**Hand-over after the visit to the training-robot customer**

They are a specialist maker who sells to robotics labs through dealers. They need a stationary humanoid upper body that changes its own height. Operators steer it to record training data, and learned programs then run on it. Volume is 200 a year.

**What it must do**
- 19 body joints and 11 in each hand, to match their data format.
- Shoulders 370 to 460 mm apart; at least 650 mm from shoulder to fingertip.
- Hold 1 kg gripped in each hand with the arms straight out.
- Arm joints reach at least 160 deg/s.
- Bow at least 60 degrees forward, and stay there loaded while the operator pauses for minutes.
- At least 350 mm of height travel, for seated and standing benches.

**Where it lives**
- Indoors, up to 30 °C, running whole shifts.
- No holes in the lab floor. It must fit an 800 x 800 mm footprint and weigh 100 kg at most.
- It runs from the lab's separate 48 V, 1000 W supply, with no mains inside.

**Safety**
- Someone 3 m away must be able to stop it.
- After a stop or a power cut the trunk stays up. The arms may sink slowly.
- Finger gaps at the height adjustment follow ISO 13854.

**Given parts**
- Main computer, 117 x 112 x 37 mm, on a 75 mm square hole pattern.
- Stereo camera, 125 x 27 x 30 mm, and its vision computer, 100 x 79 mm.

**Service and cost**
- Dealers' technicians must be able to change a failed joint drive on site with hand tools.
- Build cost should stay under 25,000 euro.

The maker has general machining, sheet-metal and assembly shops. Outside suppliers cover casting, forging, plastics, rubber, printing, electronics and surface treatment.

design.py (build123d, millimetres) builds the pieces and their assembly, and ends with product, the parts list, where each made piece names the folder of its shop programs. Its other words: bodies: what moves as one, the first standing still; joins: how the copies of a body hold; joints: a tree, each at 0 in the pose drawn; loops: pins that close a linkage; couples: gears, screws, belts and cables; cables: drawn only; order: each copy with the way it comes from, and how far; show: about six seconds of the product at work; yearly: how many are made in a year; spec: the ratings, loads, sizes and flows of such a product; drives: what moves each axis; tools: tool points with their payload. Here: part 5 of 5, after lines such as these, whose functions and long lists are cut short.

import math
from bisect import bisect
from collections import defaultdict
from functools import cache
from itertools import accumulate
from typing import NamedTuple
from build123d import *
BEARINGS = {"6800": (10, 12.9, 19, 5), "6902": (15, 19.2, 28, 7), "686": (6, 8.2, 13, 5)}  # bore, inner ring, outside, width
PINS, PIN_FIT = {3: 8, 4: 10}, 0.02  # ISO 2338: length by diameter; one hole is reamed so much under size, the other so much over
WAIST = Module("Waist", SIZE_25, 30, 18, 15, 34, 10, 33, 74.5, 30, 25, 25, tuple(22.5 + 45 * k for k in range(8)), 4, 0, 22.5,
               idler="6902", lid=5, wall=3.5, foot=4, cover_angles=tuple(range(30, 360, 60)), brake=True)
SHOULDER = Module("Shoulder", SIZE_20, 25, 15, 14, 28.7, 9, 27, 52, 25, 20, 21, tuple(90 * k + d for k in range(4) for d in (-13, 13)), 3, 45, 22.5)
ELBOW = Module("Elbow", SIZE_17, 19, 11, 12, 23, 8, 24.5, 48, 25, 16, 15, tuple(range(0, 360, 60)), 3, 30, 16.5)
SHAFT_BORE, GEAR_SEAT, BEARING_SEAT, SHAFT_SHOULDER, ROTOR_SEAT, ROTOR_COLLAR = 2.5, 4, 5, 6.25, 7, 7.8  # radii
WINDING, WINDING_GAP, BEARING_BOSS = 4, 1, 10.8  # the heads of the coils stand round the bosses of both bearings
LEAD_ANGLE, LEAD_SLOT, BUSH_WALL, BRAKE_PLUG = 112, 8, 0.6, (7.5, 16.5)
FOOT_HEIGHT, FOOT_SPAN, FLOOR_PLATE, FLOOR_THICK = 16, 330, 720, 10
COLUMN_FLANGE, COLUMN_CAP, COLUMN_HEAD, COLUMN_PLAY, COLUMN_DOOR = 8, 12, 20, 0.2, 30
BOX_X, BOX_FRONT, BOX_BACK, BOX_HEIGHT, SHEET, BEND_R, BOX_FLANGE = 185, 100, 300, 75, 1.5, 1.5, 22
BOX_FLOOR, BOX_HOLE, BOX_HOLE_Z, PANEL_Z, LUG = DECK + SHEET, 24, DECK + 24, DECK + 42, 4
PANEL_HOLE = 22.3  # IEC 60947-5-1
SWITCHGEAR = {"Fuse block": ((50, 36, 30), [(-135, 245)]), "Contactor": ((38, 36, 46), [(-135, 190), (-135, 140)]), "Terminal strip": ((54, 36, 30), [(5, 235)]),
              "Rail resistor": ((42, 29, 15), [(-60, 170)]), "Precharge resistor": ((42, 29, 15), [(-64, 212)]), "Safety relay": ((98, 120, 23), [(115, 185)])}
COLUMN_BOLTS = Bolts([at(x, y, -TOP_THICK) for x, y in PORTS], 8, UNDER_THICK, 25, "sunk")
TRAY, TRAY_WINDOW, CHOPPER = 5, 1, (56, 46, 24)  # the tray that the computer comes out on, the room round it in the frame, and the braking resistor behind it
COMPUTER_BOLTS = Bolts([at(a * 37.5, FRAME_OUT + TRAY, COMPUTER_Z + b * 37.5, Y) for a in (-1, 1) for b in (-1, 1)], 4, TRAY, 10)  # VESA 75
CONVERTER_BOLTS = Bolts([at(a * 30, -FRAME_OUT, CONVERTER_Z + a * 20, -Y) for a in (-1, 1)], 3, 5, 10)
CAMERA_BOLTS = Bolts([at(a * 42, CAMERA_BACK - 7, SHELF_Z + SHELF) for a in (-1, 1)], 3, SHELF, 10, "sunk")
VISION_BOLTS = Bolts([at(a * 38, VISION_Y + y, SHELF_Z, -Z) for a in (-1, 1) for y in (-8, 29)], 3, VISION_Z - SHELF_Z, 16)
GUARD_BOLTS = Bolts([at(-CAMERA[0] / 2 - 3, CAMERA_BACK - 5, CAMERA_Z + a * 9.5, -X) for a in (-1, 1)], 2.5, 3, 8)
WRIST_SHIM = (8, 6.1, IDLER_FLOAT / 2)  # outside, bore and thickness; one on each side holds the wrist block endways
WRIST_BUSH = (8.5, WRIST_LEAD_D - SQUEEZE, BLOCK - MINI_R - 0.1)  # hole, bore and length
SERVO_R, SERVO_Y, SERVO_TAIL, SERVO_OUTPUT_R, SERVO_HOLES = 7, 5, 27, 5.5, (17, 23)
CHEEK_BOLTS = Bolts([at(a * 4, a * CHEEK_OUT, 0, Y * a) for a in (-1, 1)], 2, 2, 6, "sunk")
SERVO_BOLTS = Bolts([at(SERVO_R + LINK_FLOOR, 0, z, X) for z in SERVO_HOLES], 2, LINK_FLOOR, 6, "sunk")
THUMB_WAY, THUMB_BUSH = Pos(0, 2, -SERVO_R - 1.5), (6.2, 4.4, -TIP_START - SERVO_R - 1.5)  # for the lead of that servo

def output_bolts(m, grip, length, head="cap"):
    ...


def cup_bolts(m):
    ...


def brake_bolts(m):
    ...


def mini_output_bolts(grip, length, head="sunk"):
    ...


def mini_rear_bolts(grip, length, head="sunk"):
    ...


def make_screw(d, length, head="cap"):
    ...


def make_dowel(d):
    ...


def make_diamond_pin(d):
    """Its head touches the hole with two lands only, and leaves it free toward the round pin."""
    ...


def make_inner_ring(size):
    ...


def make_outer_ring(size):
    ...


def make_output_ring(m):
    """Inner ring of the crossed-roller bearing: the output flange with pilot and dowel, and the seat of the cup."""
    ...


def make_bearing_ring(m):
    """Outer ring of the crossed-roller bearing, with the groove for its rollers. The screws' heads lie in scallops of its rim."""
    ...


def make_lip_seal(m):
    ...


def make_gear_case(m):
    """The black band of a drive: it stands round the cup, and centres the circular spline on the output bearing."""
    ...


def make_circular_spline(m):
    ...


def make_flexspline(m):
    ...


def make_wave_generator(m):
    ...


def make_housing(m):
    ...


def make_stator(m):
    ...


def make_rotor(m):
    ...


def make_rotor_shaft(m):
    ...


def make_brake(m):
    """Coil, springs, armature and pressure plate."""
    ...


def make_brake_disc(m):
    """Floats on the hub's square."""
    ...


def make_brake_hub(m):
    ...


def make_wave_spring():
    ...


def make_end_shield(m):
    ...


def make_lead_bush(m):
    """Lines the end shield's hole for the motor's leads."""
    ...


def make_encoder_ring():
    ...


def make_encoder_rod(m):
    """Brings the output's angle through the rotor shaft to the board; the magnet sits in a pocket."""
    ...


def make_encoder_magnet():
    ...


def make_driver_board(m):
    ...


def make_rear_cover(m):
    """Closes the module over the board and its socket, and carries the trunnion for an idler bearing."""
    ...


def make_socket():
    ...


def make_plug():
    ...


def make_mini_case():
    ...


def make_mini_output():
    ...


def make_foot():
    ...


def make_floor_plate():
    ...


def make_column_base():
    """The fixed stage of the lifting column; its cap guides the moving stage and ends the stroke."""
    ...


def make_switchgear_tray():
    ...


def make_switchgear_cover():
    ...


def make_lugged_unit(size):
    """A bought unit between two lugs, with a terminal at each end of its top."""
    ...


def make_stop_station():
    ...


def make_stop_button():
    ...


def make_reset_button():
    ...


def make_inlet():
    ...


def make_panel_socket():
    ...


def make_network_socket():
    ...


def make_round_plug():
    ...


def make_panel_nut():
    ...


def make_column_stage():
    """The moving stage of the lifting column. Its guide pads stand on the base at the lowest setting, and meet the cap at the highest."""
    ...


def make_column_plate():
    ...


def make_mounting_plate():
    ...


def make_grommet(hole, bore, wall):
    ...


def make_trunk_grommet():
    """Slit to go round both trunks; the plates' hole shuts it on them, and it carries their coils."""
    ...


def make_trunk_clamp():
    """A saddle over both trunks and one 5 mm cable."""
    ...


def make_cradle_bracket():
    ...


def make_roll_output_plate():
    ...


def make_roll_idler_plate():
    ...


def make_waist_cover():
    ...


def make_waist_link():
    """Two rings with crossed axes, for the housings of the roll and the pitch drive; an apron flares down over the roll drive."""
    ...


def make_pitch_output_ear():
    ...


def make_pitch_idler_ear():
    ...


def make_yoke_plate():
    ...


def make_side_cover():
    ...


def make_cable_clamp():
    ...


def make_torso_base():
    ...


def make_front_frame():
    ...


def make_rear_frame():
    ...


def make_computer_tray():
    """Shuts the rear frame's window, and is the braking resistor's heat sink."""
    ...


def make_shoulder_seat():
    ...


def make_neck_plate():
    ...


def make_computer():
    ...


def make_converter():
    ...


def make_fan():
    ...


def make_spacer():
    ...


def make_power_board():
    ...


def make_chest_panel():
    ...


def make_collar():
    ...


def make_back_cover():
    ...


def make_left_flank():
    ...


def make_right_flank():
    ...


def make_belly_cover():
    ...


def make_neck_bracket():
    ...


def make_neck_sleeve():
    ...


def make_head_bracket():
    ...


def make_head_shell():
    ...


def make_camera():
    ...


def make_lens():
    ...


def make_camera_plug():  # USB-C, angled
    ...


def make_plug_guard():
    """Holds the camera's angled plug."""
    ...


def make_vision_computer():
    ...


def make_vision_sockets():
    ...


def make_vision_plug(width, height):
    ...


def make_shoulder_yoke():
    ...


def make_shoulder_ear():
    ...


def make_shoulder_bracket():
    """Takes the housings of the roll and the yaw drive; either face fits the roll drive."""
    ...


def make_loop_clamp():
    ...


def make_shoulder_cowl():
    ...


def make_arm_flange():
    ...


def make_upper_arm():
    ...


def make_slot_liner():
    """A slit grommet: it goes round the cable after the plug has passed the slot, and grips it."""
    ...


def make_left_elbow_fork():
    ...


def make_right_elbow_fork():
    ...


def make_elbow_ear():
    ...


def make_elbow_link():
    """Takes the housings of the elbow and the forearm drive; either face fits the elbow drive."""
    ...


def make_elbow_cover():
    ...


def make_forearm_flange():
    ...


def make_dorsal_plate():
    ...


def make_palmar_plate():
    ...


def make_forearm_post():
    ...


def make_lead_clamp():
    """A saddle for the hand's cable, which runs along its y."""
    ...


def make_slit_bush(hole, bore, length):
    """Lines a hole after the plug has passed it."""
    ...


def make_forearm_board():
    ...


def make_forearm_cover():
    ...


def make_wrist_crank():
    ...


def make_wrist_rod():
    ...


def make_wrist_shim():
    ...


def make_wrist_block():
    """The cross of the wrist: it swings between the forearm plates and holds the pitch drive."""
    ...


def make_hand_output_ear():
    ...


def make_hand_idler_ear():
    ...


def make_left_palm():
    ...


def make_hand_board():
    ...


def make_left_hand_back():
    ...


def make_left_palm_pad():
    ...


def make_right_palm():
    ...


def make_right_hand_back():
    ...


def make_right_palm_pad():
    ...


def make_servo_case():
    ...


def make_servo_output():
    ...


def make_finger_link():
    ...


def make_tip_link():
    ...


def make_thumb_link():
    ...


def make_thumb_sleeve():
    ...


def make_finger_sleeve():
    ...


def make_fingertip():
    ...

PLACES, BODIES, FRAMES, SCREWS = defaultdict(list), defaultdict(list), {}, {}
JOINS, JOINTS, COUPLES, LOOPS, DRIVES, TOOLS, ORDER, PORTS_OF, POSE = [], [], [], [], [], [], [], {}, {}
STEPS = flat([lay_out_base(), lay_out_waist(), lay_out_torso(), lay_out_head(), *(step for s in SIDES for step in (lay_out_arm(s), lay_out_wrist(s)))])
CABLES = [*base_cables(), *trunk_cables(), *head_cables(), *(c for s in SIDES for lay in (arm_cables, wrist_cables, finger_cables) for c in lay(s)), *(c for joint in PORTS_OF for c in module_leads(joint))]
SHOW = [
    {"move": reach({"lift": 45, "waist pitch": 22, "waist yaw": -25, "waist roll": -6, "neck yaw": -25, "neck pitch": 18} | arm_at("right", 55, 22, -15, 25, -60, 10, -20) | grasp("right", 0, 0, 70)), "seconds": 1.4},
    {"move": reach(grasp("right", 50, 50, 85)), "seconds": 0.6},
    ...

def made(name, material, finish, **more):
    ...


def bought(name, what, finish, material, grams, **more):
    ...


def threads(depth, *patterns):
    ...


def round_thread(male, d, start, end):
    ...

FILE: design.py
def module_pieces(m, torques, motor, grams):
    g = m.gear
    reducer = f"strain wave gear set, short cup (CSD-{g.size}-{g.ratio}-2A), {2 * g.r:g} x {g.length:g}, {torques}; wave generator with the optional D bore {2 * GEAR_SEAT}"
    rollers = f"crossed-roller output bearing for a short-cup gear of size {g.size}, {2 * m.outer:g} x {m.bearing_end}, with mounting holes and lip seal"
    frameless = f"frameless motor {2 * m.stator} x {m.stack:g}, {m.stack + 2 * WINDING:g} over its coils, 48 V, 14 poles, {motor}, with thermistor"
    ring, bearing_ring, spline, flexspline, wave, stator, rotor = grams
    pieces = (bought(f"{m.name} output ring", rollers, "steel", "steel", ring, threads=threads(m.floor - 1, output_bolts(m, 0, 0), cup_bolts(m)))
              | bought(f"{m.name} bearing ring", rollers, "steel", "steel", bearing_ring) | bought(f"{m.name} dark bearing ring", rollers, "blackened steel", "steel", bearing_ring)
              | bought(f"{m.name} lip seal", rollers, "black rubber", "rubber NBR", 1) | bought(f"{m.name} circular spline", reducer, "steel", "steel", spline)
              | bought(f"{m.name} flexspline", reducer, "steel", "steel", flexspline) | bought(f"{m.name} wave generator", reducer, "steel", "steel", wave)
              | bought(f"{m.name} stator", frameless, "copper", "steel", stator) | bought(f"{m.name} rotor", frameless, "nickel", "steel", rotor)
              | bought(f"{m.name} lead bush", f"cable bush {m.wiring.bore + 2 * BUSH_WALL:g} x {m.wiring.bore:g} x {m.board_z - m.barrel_end:g}", "black rubber", "rubber NBR", 0.1)
              | made(f"{m.name} gear case", ALLOY, "black anodised aluminium") | made(f"{m.name} housing", ALLOY, BRIGHT) | made(f"{m.name} end shield", ALLOY, BRIGHT) | made(f"{m.name} rear cover", ALLOY, BRIGHT)
              | made(f"{m.name} rotor shaft", STAINLESS, "stainless steel") | made(f"{m.name} encoder rod", STAINLESS, "stainless steel"))
    return {name: piece for name, piece in pieces.items() if name in PLACES}


ALLOY, STRONG, STAINLESS = "aluminium 6061-T6", "aluminium 7075-T6", "stainless steel 303"
BRIGHT, BLACK, TAUPE, GREY = "aluminium", "#26272b plastic", "#54463f plastic", "#403c3c plastic"
BRAKE = "spring-applied brake 54 x 14.5, its disc floating on a square hub with D bore, 48 V, 16 W to lift and 4 W held, 1.1 N m"
COLUMN = "telescopic lifting column 136 x 110, stroke 420, 48 V 4 A, 1000 N, 50 mm/s, 500 N m off centre, with self-locking screw, end switches, CAN FD driver with its 120 ohm, and cable way"
STATION_BOX = "hand-held stop station: emergency stop button with two break contacts, and reset button"
MINI = "strain wave servo actuator 32 x 37, 48 V, 100:1, 2.5 N m rated, 6 N m peak, with driver and encoders"
FINGER_SERVO = "geared finger servo 10 x 14 x 34, 24 V 0.2 A, 1.2 N m peak, with driver and encoder"
STEREO, VISION_MODULE = "stereo depth camera, 63 mm baseline, USB 5 V 2 W", "vision computer 100 x 79 with heat sink, 19 V 15 W"

PIECES = (
    module_pieces(WAIST, "47 N m rated at 2000 rpm, 75 mean, 117 repeated peak, 5600 rpm at most", "0.085 N m/A, 0.95 N m rated, 3 N m peak", (235, 150, 125, 25, 90, 190, 70))
    | module_pieces(SHOULDER, "24 N m rated at 2000 rpm, 33 mean, 51 repeated peak, 6500 rpm at most", "0.1 N m/A, 0.54 N m rated, 1.75 N m peak", (135, 110, 70, 15, 45, 110, 45))
    | module_pieces(ELBOW, "11 N m rated at 2000 rpm, 18 mean, 23 repeated peak, 7300 rpm at most", "0.13 N m/A, 0.23 N m rated, 0.76 N m peak", (85, 85, 52, 10, 38, 56, 19))
    | bought("Waist brake", BRAKE, "blackened steel", "steel", 170, threads=threads(4.5, brake_bolts(WAIST)))
    | bought("Waist brake disc", BRAKE, "steel", "steel", 12) | bought("Waist brake hub", BRAKE, "steel", "steel", 6)
    | {f"Dowel {d}x{length}": {"bought": f"ISO2338 {d}x{length}"} for d, length in PINS.items()}
    | bought("Diamond pin 4x10", "diamond locating pin 4 x 10, hardened, shank m6, head g6", "steel", "steel", 0.8)
    | {f"Bearing {size} {ring} ring": {"bought": f"BEARING {size}"} for size in BEARINGS for ring in ("inner", "outer")}
    | bought("Wave spring", "wave spring 18.8 x 16.6, free height 1.6", "steel", "spring steel", 0.2, flexible=True)
    | bought("Rotor encoder magnet", "ring magnet 18 x 8 x 1.6, 14 poles on its face", "nickel", "steel", 2) | bought("Output encoder magnet", "diametric magnet 3 x 2", "nickel", "steel", 0.1)
    | bought("Module socket", "XT30PW (2+2) angled board socket, keyed, 2 power poles 15 A and 2 bus poles", "black plastic", "PA6", 1.5)
    | bought("Module plug", "XT30 (2+2) plug, keyed, 2 power poles 15 A and 2 bus poles, moulded onto its cables", "black plastic", "PA6", 2.5)
    | {k: v for name in ("Driver board", "Small driver board", "Power board", "Forearm board", "Hand board") for k, v in made(name, "FR4", "green").items()}
    | bought("Miniature actuator case", MINI, "black anodised aluminium", "aluminium", 85, threads=threads(6, mini_rear_bolts(0, 0)))
    | bought("Miniature actuator output", MINI, "steel", "steel", 20, threads=threads(6, mini_output_bolts(0, 0)))
    | bought("Finger servo case", FINGER_SERVO, "steel", "steel", 18, threads=threads(2 * SERVO_R, SERVO_BOLTS))
    | bought("Finger servo output", FINGER_SERVO, "steel", "steel", 6, threads=threads(5.5, CHEEK_BOLTS))
    | bought("Levelling foot", "levelling foot 44, M10", "black plastic", "steel", 60, threads=[{"male": True, "d": 10, "pitch": 1.5, "from": [0, 0, 0], "to": [0, 0, -FLOOR_THICK]}])
    | bought("Column base", COLUMN, "aluminium", "aluminium", 8500) | bought("Column stage", COLUMN, "aluminium", "aluminium", 4500, threads=threads(COLUMN_HEAD, COLUMN_BOLTS))
    | bought("Stop station", STATION_BOX, "yellow plastic", "PC", 220) | bought("Stop button", STATION_BOX, "red plastic", "PA6", 50) | bought("Reset button", STATION_BOX, "blue plastic", "PA6", 25)
    | bought("Supply inlet", "keyed panel plug 22 mm, 48 V 40 A", "nickel", "brass", 45, threads=round_thread(True, PANEL_HOLE, 0, -19))
    | bought("Network socket", "RJ45 panel feed-through 22 mm, shielded", "nickel", "brass", 30, threads=round_thread(True, PANEL_HOLE, 0, -19))
    | bought("Panel socket", "keyed panel socket 22 mm, 8 poles, shielded", "nickel", "brass", 35, threads=round_thread(True, PANEL_HOLE, 0, -19) + round_thread(True, 18, 3, 9))
    | bought("Round plug", "keyed round plug, 8 poles, with coupling nut", "black plastic", "brass", 25, threads=round_thread(False, 18, 3, 10))
    | bought("Panel nut", "panel nut 22 mm", "nickel", "brass", 7, threads=round_thread(False, PANEL_HOLE, 0, 3))
    | bought("Fuse block", "fuse block 58 V with blade fuses of 30, 5 and 1 A", "black plastic", "PBT-GF30", 70)
    | bought("Terminal strip", "terminal strip on a rail: 40 A terminals for drive rail and return, a 5 A fuse terminal, six signal terminals and an RJ45 coupler", "grey plastic", "PA6", 110)
    | bought("Contactor", "DC changeover contactor, 48 V coil with suppressor, 50 A, with mirror contact", "black plastic", "PBT-GF30", 120)
    | bought("Safety relay", "two-channel safety relay, 48 V 3 W, with monitored reset and contacts delayed by 0.5 s", "yellow plastic", "PA6", 250)
    | bought("Rail resistor", "aluminium-clad resistor 0.22 ohm 50 W", "aluminium", "aluminium", 35) | bought("Precharge resistor", "aluminium-clad resistor 10 ohm 50 W", "aluminium", "aluminium", 35)
    | bought("Braking resistor", "aluminium-clad resistor 6.8 ohm 100 W, 1 kW for 5 s, with thermal cut-out", "aluminium", "aluminium", 115)
    | bought("Computer", "small computer 117 x 112 x 37, 19 V 65 W, with two network ports, eight CAN FD ports and a stop input", "dark grey paint", "aluminium", 550, threads=threads(7, COMPUTER_BOLTS))
    | bought("Converter", "DC converter 48 V to 19 V, 150 W", "black paint", "aluminium", 170, threads=threads(7, CONVERTER_BOLTS))
    | bought("Fan", "fan 40 x 10, 12 V 1 W", "black plastic", "PBT-GF30", 15) | bought("Board spacer", "spacer 6 x 3.2 x 6", "brass", "brass", 1)
    | bought("Camera", STEREO, "#1d1e22 paint", "aluminium", 60, threads=threads(7, CAMERA_BOLTS, GUARD_BOLTS)) | bought("Camera lens", STEREO, "#05060a plastic", "glass", 1)
    | bought("Camera plug", STEREO, "black plastic", "PA6", 3)
    | bought("USB plug", "USB-A plug, moulded onto the camera's lead", "black plastic", "PA6", 3) | bought("Network plug", "RJ45 plug, moulded onto its lead", "black plastic", "PA6", 3)
    | bought("Trunk grommet", "slit strain-relief grommet 36 x 22 for cables of 8 and 6", "black rubber", "rubber NBR", 27) | bought("Tray grommet", "grommet 24 x 20 x 1.5", "black rubber", "rubber NBR", 1)
    | bought("Wrist bush", "slit cable bush 8.5 x 2.4 for a 2 mm lead", "black rubber", "rubber NBR", 0.2) | bought("Thumb bush", "slit cable bush 6.2 x 4.4 x 4.5", "black rubber", "rubber NBR", 0.1)
    | bought("Wrist shim", f"shim ring {WRIST_SHIM[0]} x {WRIST_SHIM[1]} x {WRIST_SHIM[2]:g}, its thickness chosen at assembly from 0.1 to 0.2", "steel", "steel", 0.02)
    | bought("Slot liner", "slit oval grommet 22 x 10 x 6 for a 5 mm cable", "black rubber", "rubber NBR", 1.2)
    | bought("Vision computer", VISION_MODULE, "black paint", "aluminium", 150, threads=threads(7, VISION_BOLTS)) | bought("Vision sockets", VISION_MODULE, "nickel", "steel", 25)
    | {name: {"bought": standard, "finish": "blackened steel" if name.startswith("Cap") else "stainless steel"} for name, standard in SCREWS.items()}
    | made("Floor plate", "mild steel S235", "dark grey paint") | made("Wrist rod", "phosphor bronze", "phosphor bronze")
    | made("Switchgear tray", "steel DC01", "dark grey paint") | made("Switchgear cover", "steel DC01", "dark grey paint")
    | made("Fingertip", "rubber NBR", "#4a4443 rubber") | made("Belly cover", "PA12", "#0c0c0e plastic") | made("Finger sleeve", "PA12", GREY) | made("Thumb sleeve", "PA12", GREY)
)
for names, material, finish in (
    (("Column plate", "Mounting plate", "Torso base", "Neck plate", "Forearm post"), ALLOY, BRIGHT),
    (("Front frame", "Rear frame", "Computer tray", "Head bracket"), ALLOY, "black anodised aluminium"),
    (("Neck bracket",), STRONG, "black anodised aluminium"),
    (("Wrist crank", "Wrist block"), STRONG, "grey anodised aluminium"),  # hard anodised for the rod's pins
    (("Cradle bracket", "Roll output plate", "Roll idler plate", "Waist link", "Pitch output ear", "Pitch idler ear", "Yoke plate", "Shoulder seat", "Shoulder yoke", "Shoulder ear",
      "Shoulder bracket", "Arm flange", "Upper arm", "Left elbow fork", "Right elbow fork", "Elbow ear", "Elbow link", "Forearm flange", "Dorsal plate", "Palmar plate",
      "Hand output ear", "Hand idler ear", "Left palm", "Right palm", "Finger link", "Tip link", "Thumb link"), STRONG, BRIGHT),
    (("Waist cover", "Side cover", "Cable clamp", "Trunk clamp", "Loop clamp", "Lead clamp", "Chest panel", "Collar", "Back cover", "Left flank", "Right flank", "Neck sleeve", "Plug guard", "Shoulder cowl", "Elbow cover", "Forearm cover"), "PA12", BLACK),
    (("Head shell",), "PA12", "#34353b plastic"),
    (("Left hand back", "Right hand back", "Left palm pad", "Right palm pad"), "PA12", TAUPE),
):
    for name in names:
        PIECES |= made(name, material, finish)


def copies(name, piece):
    return [place * piece for place in PLACES[name]]


if __name__ == "__main__":
    assembly = Compound(children=[
        *copies("Floor plate", make_floor_plate()),  # Floor plate
        *copies("Levelling foot", make_foot()),  # Levelling foot
        *copies("Switchgear tray", make_switchgear_tray()),  # Switchgear tray
        *copies("Switchgear cover", make_switchgear_cover()),  # Switchgear cover
        *copies("Tray grommet", make_grommet(BOX_HOLE, BOX_HOLE - 4, SHEET)),  # Tray grommet
        *copies("Fuse block", make_lugged_unit(SWITCHGEAR["Fuse block"][0])),  # Fuse block
        *copies("Terminal strip", make_lugged_unit(SWITCHGEAR["Terminal strip"][0])),  # Terminal strip
        *copies("Contactor", make_lugged_unit(SWITCHGEAR["Contactor"][0])),  # Contactor
        *copies("Rail resistor", make_lugged_unit(SWITCHGEAR["Rail resistor"][0])),  # Rail resistor
        *copies("Precharge resistor", make_lugged_unit(SWITCHGEAR["Precharge resistor"][0])),  # Precharge resistor
        *copies("Safety relay", make_lugged_unit(SWITCHGEAR["Safety relay"][0])),  # Safety relay
        *copies("Supply inlet", make_inlet()),  # Supply inlet
        *copies("Network socket", make_network_socket()),  # Network socket
        *copies("Panel socket", make_panel_socket()),  # Panel socket
        *copies("Panel nut", make_panel_nut()),  # Panel nut
        *copies("Round plug", make_round_plug()),  # Round plug
        *copies("Stop station", make_stop_station()),  # Stop station
        *copies("Stop button", make_stop_button()),  # Stop button
        *copies("Reset button", make_reset_button()),  # Reset button
        *copies("Column base", make_column_base()),  # Column base
        *copies("Column stage", make_column_stage()),  # Column stage
        *copies("Column plate", make_column_plate()),  # Column plate
        *copies("Mounting plate", make_mounting_plate()),  # Mounting plate
        *copies("Trunk grommet", make_trunk_grommet()),  # Trunk grommet
        *copies("Trunk clamp", make_trunk_clamp()),  # Trunk clamp
        *copies("Dowel 3x8", make_dowel(3)),  # Dowel 3x8
        *copies("Dowel 4x10", make_dowel(4)),  # Dowel 4x10
        *copies("Diamond pin 4x10", make_diamond_pin(4)),  # Diamond pin 4x10
        *copies("Waist housing", make_housing(WAIST)),  # Waist housing
        *copies("Waist stator", make_stator(WAIST)),  # Waist stator
        *copies("Waist end shield", make_end_shield(WAIST)),  # Waist end shield
        *copies("Waist rear cover", make_rear_cover(WAIST)),  # Waist rear cover
        *copies("Waist rotor shaft", make_rotor_shaft(WAIST)),  # Waist rotor shaft
        *copies("Waist rotor", make_rotor(WAIST)),  # Waist rotor
        *copies("Waist wave generator", make_wave_generator(WAIST)),  # Waist wave generator
        *copies("Waist output ring", make_output_ring(WAIST)),  # Waist output ring
        *copies("Waist flexspline", make_flexspline(WAIST)),  # Waist flexspline
        *copies("Waist encoder rod", make_encoder_rod(WAIST)),  # Waist encoder rod
        *copies("Waist dark bearing ring", make_bearing_ring(WAIST)),  # Waist dark bearing ring
        *copies("Waist lip seal", make_lip_seal(WAIST)),  # Waist lip seal
        *copies("Waist circular spline", make_circular_spline(WAIST)),  # Waist circular spline
        *copies("Waist gear case", make_gear_case(WAIST)),  # Waist gear case
        *copies("Bearing 6800 inner ring", make_inner_ring("6800")),  # Bearing 6800 inner ring
        *copies("Bearing 6800 outer ring", make_outer_ring("6800")),  # Bearing 6800 outer ring
        *copies("Rotor encoder magnet", make_encoder_ring()),  # Rotor encoder magnet
        *copies("Output encoder magnet", make_encoder_magnet()),  # Output encoder magnet
        *copies("Waist brake", make_brake(WAIST)),  # Waist brake
        *copies("Waist brake disc", make_brake_disc(WAIST)),  # Waist brake disc
        *copies("Waist brake hub", make_brake_hub(WAIST)),  # Waist brake hub
        *copies("Waist lead bush", make_lead_bush(WAIST)),  # Waist lead bush
        *copies("Module socket", make_socket()),  # Module socket
        *copies("Module plug", make_plug()),  # Module plug
        *copies("Wave spring", make_wave_spring()),  # Wave spring
        *copies("Driver board", make_driver_board(SHOULDER)),  # Driver board
        *copies("Waist bearing ring", make_bearing_ring(WAIST)),  # Waist bearing ring
        *copies("Bearing 6902 inner ring", make_inner_ring("6902")),  # Bearing 6902 inner ring
        *copies("Bearing 6902 outer ring", make_outer_ring("6902")),  # Bearing 6902 outer ring
        *copies("Roll idler plate", make_roll_idler_plate()),  # Roll idler plate
        *copies("Pitch idler ear", make_pitch_idler_ear()),  # Pitch idler ear
        *copies("Waist link", make_waist_link()),  # Waist link
        *copies("Roll output plate", make_roll_output_plate()),  # Roll output plate
        *copies("Cradle bracket", make_cradle_bracket()),  # Cradle bracket
        *copies("Yoke plate", make_yoke_plate()),  # Yoke plate
        *copies("Cable clamp", make_cable_clamp()),  # Cable clamp
        *copies("Torso base", make_torso_base()),  # Torso base
        *copies("Waist cover", make_waist_cover()),  # Waist cover
        *copies("Pitch output ear", make_pitch_output_ear()),  # Pitch output ear
        *copies("Side cover", make_side_cover()),  # Side cover
        *copies("Shoulder housing", make_housing(SHOULDER)),  # Shoulder housing
        *copies("Shoulder stator", make_stator(SHOULDER)),  # Shoulder stator
        *copies("Shoulder end shield", make_end_shield(SHOULDER)),  # Shoulder end shield
        *copies("Shoulder rear cover", make_rear_cover(SHOULDER)),  # Shoulder rear cover
        *copies("Shoulder rotor shaft", make_rotor_shaft(SHOULDER)),  # Shoulder rotor shaft
        *copies("Shoulder rotor", make_rotor(SHOULDER)),  # Shoulder rotor
        *copies("Shoulder wave generator", make_wave_generator(SHOULDER)),  # Shoulder wave generator
        *copies("Shoulder output ring", make_output_ring(SHOULDER)),  # Shoulder output ring
        *copies("Shoulder flexspline", make_flexspline(SHOULDER)),  # Shoulder flexspline
        *copies("Shoulder encoder rod", make_encoder_rod(SHOULDER)),  # Shoulder encoder rod
        *copies("Shoulder bearing ring", make_bearing_ring(SHOULDER)),  # Shoulder bearing ring
        *copies("Shoulder lip seal", make_lip_seal(SHOULDER)),  # Shoulder lip seal
        *copies("Shoulder circular spline", make_circular_spline(SHOULDER)),  # Shoulder circular spline
        *copies("Shoulder gear case", make_gear_case(SHOULDER)),  # Shoulder gear case
        *copies("Shoulder lead bush", make_lead_bush(SHOULDER)),  # Shoulder lead bush
        *copies("Shoulder seat", make_shoulder_seat()),  # Shoulder seat
        *copies("Miniature actuator case", make_mini_case()),  # Miniature actuator case
        *copies("Miniature actuator output", make_mini_output()),  # Miniature actuator output
        *copies("Neck plate", make_neck_plate()),  # Neck plate
        *copies("Front frame", make_front_frame()),  # Front frame
        *copies("Converter", make_converter()),  # Converter
        *copies("Rear frame", make_rear_frame()),  # Rear frame
        *copies("Computer tray", make_computer_tray()),  # Computer tray
        *copies("Computer", make_computer()),  # Computer
        *copies("Braking resistor", make_lugged_unit(CHOPPER)),  # Braking resistor
        *copies("Board spacer", make_spacer()),  # Board spacer
        *copies("Power board", make_power_board()),  # Power board
        *copies("Fan", make_fan()),  # Fan
        *copies("Belly cover", make_belly_cover()),  # Belly cover
        *copies("Right flank", make_right_flank()),  # Right flank
        *copies("Left flank", make_left_flank()),  # Left flank
        *copies("Back cover", make_back_cover()),  # Back cover
        *copies("Collar", make_collar()),  # Collar
        *copies("Chest panel", make_chest_panel()),  # Chest panel
        *copies("Neck bracket", make_neck_bracket()),  # Neck bracket
        *copies("Neck sleeve", make_neck_sleeve()),  # Neck sleeve
        *copies("Camera", make_camera()),  # Camera
        *copies("Camera plug", make_camera_plug()),  # Camera plug
        *copies("Camera lens", make_lens()),  # Camera lens
        *copies("Head shell", make_head_shell()),  # Head shell
        *copies("Head bracket", make_head_bracket()),  # Head bracket
        *copies("Vision computer", make_vision_computer()),  # Vision computer
        *copies("Vision sockets", make_vision_sockets()),  # Vision sockets
        *copies("USB plug", make_vision_plug(14, 7)),  # USB plug
        *copies("Network plug", make_vision_plug(16, 11)),  # Network plug
        *copies("Plug guard", make_plug_guard()),  # Plug guard
        *copies("Shoulder dark bearing ring", make_bearing_ring(SHOULDER)),  # Shoulder dark bearing ring
        *copies("Elbow housing", make_housing(ELBOW)),  # Elbow housing
        *copies("Elbow stator", make_stator(ELBOW)),  # Elbow stator
        *copies("Elbow end shield", make_end_shield(ELBOW)),  # Elbow end shield
        *copies("Elbow rear cover", make_rear_cover(ELBOW)),  # Elbow rear cover
        *copies("Elbow rotor shaft", make_rotor_shaft(ELBOW)),  # Elbow rotor shaft
        *copies("Elbow rotor", make_rotor(ELBOW)),  # Elbow rotor
        *copies("Elbow wave generator", make_wave_generator(ELBOW)),  # Elbow wave generator
        *copies("Elbow output ring", make_output_ring(ELBOW)),  # Elbow output ring
        *copies("Elbow flexspline", make_flexspline(ELBOW)),  # Elbow flexspline
        *copies("Elbow encoder rod", make_encoder_rod(ELBOW)),  # Elbow encoder rod
        *copies("Elbow bearing ring", make_bearing_ring(ELBOW)),  # Elbow bearing ring
        *copies("Elbow lip seal", make_lip_seal(ELBOW)),  # Elbow lip seal
        *copies("Elbow circular spline", make_circular_spline(ELBOW)),  # Elbow circular spline
        *copies("Elbow gear case", make_gear_case(ELBOW)),  # Elbow gear case
        *copies("Elbow lead bush", make_lead_bush(ELBOW)),  # Elbow lead bush
        *copies("Small driver board", make_driver_board(ELBOW)),  # Small driver board
        *copies("Shoulder bracket", make_shoulder_bracket()),  # Shoulder bracket
        *copies("Loop clamp", make_loop_clamp()),  # Loop clamp
        *copies("Shoulder cowl", make_shoulder_cowl()),  # Shoulder cowl
        *copies("Shoulder ear", make_shoulder_ear()),  # Shoulder ear
        *copies("Elbow link", make_elbow_link()),  # Elbow link
        *copies("Elbow cover", make_elbow_cover()),  # Elbow cover
        *copies("Elbow ear", make_elbow_ear()),  # Elbow ear
        *copies("Upper arm", make_upper_arm()),  # Upper arm
        *copies("Slot liner", make_slot_liner()),  # Slot liner
        *copies("Shoulder yoke", make_shoulder_yoke()),  # Shoulder yoke
        *copies("Arm flange", make_arm_flange()),  # Arm flange
        *copies("Right elbow fork", make_right_elbow_fork()),  # Right elbow fork
        *copies("Forearm flange", make_forearm_flange()),  # Forearm flange
        *copies("Wrist block", make_wrist_block()),  # Wrist block
        *copies("Wrist bush", make_slit_bush(*WRIST_BUSH)),  # Wrist bush
        *copies("Wrist shim", make_wrist_shim()),  # Wrist shim
        *copies("Dorsal plate", make_dorsal_plate()),  # Dorsal plate
        *copies("Bearing 686 inner ring", make_inner_ring("686")),  # Bearing 686 inner ring
        *copies("Bearing 686 outer ring", make_outer_ring("686")),  # Bearing 686 outer ring
        *copies("Palmar plate", make_palmar_plate()),  # Palmar plate
        *copies("Wrist crank", make_wrist_crank()),  # Wrist crank
        *copies("Wrist rod", make_wrist_rod()),  # Wrist rod
        *copies("Forearm post", make_forearm_post()),  # Forearm post
        *copies("Hand idler ear", make_hand_idler_ear()),  # Hand idler ear
        *copies("Forearm board", make_forearm_board()),  # Forearm board
        *copies("Forearm cover", make_forearm_cover()),  # Forearm cover
        *copies("Hand output ear", make_hand_output_ear()),  # Hand output ear
        *copies("Right palm", make_right_palm()),  # Right palm
        *copies("Lead clamp", make_lead_clamp()),  # Lead clamp
        *copies("Finger servo case", make_servo_case()),  # Finger servo case
        *copies("Finger servo output", make_servo_output()),  # Finger servo output
        *copies("Thumb link", make_thumb_link()),  # Thumb link
        *copies("Thumb bush", make_slit_bush(*THUMB_BUSH)),  # Thumb bush
        *copies("Thumb sleeve", make_thumb_sleeve()),  # Thumb sleeve
        *copies("Finger link", make_finger_link()),  # Finger link
        *copies("Tip link", make_tip_link()),  # Tip link
        *copies("Fingertip", make_fingertip()),  # Fingertip
        *copies("Finger sleeve", make_finger_sleeve()),  # Finger sleeve
        *copies("Hand board", make_hand_board()),  # Hand board
        *copies("Right palm pad", make_right_palm_pad()),  # Right palm pad
        *copies("Right hand back", make_right_hand_back()),  # Right hand back
        *copies("Left elbow fork", make_left_elbow_fork()),  # Left elbow fork
        *copies("Left palm", make_left_palm()),  # Left palm
        *copies("Left palm pad", make_left_palm_pad()),  # Left palm pad
        *copies("Left hand back", make_left_hand_back()),  # Left hand back
        *copies("Cap screw M2x5", make_screw(2, 5)),  # Cap screw M2x5
        *copies("Cap screw M2x6", make_screw(2, 6)),  # Cap screw M2x6
        *copies("Cap screw M2x8", make_screw(2, 8)),  # Cap screw M2x8
        *copies("Cap screw M2x12", make_screw(2, 12)),  # Cap screw M2x12
        *copies("Cap screw M2.5x6", make_screw(2.5, 6)),  # Cap screw M2.5x6
        *copies("Cap screw M2.5x8", make_screw(2.5, 8)),  # Cap screw M2.5x8
        *copies("Cap screw M2.5x10", make_screw(2.5, 10)),  # Cap screw M2.5x10
        *copies("Cap screw M3x6", make_screw(3, 6)),  # Cap screw M3x6
        *copies("Cap screw M3x8", make_screw(3, 8)),  # Cap screw M3x8
        *copies("Cap screw M3x10", make_screw(3, 10)),  # Cap screw M3x10
        *copies("Cap screw M3x12", make_screw(3, 12)),  # Cap screw M3x12
        *copies("Cap screw M3x14", make_screw(3, 14)),  # Cap screw M3x14
        *copies("Cap screw M3x16", make_screw(3, 16)),  # Cap screw M3x16
        *copies("Cap screw M3x20", make_screw(3, 20)),  # Cap screw M3x20
        *copies("Cap screw M3x25", make_screw(3, 25)),  # Cap screw M3x25
        *copies("Cap screw M3x30", make_screw(3, 30)),  # Cap screw M3x30
        *copies("Cap screw M4x6", make_screw(4, 6)),  # Cap screw M4x6
        *copies("Cap screw M4x8", make_screw(4, 8)),  # Cap screw M4x8
        *copies("Cap screw M4x10", make_screw(4, 10)),  # Cap screw M4x10
        *copies("Cap screw M4x12", make_screw(4, 12)),  # Cap screw M4x12
        *copies("Cap screw M4x16", make_screw(4, 16)),  # Cap screw M4x16
        *copies("Cap screw M5x8", make_screw(5, 8)),  # Cap screw M5x8
        *copies("Cap screw M6x25", make_screw(6, 25)),  # Cap screw M6x25
        *copies("Cap screw M8x20", make_screw(8, 20)),  # Cap screw M8x20
        *copies("Countersunk screw M2x6", make_screw(2, 6, "sunk")),  # Countersunk screw M2x6
        *copies("Countersunk screw M2x8", make_screw(2, 8, "sunk")),  # Countersunk screw M2x8
        *copies("Countersunk screw M2.5x8", make_screw(2.5, 8, "sunk")),  # Countersunk screw M2.5x8
        *copies("Countersunk screw M2.5x10", make_screw(2.5, 10, "sunk")),  # Countersunk screw M2.5x10
        *copies("Countersunk screw M3x6", make_screw(3, 6, "sunk")),  # Countersunk screw M3x6
        *copies("Countersunk screw M3x10", make_screw(3, 10, "sunk")),  # Countersunk screw M3x10
        *copies("Countersunk screw M3x12", make_screw(3, 12, "sunk")),  # Countersunk screw M3x12
        *copies("Countersunk screw M4x12", make_screw(4, 12, "sunk")),  # Countersunk screw M4x12
        *copies("Countersunk screw M4x14", make_screw(4, 14, "sunk")),  # Countersunk screw M4x14
        *copies("Countersunk screw M4x16", make_screw(4, 16, "sunk")),  # Countersunk screw M4x16
        *copies("Countersunk screw M6x20", make_screw(6, 20, "sunk")),  # Countersunk screw M6x20
        *copies("Countersunk screw M8x25", make_screw(8, 25, "sunk")),  # Countersunk screw M8x25
    ])

product = {
    "name": "Upper-body humanoid",
    "yearly": 200,
    "pieces": PIECES,
    "bodies": dict(BODIES),
    "joins": JOINS,
    "joints": JOINTS,
    "couples": COUPLES,
    "loops": LOOPS,
    "drives": DRIVES,
    "tools": TOOLS,
    "cables": CABLES,
    "order": ORDER + STEPS,
    "show": SHOW,
    "spec": {"volts": 48, "watts": 1000, "grams": 80000},  # an estimate: 25 kg above the column, and 55 kg of lifting column, floor plate and switchgear
}
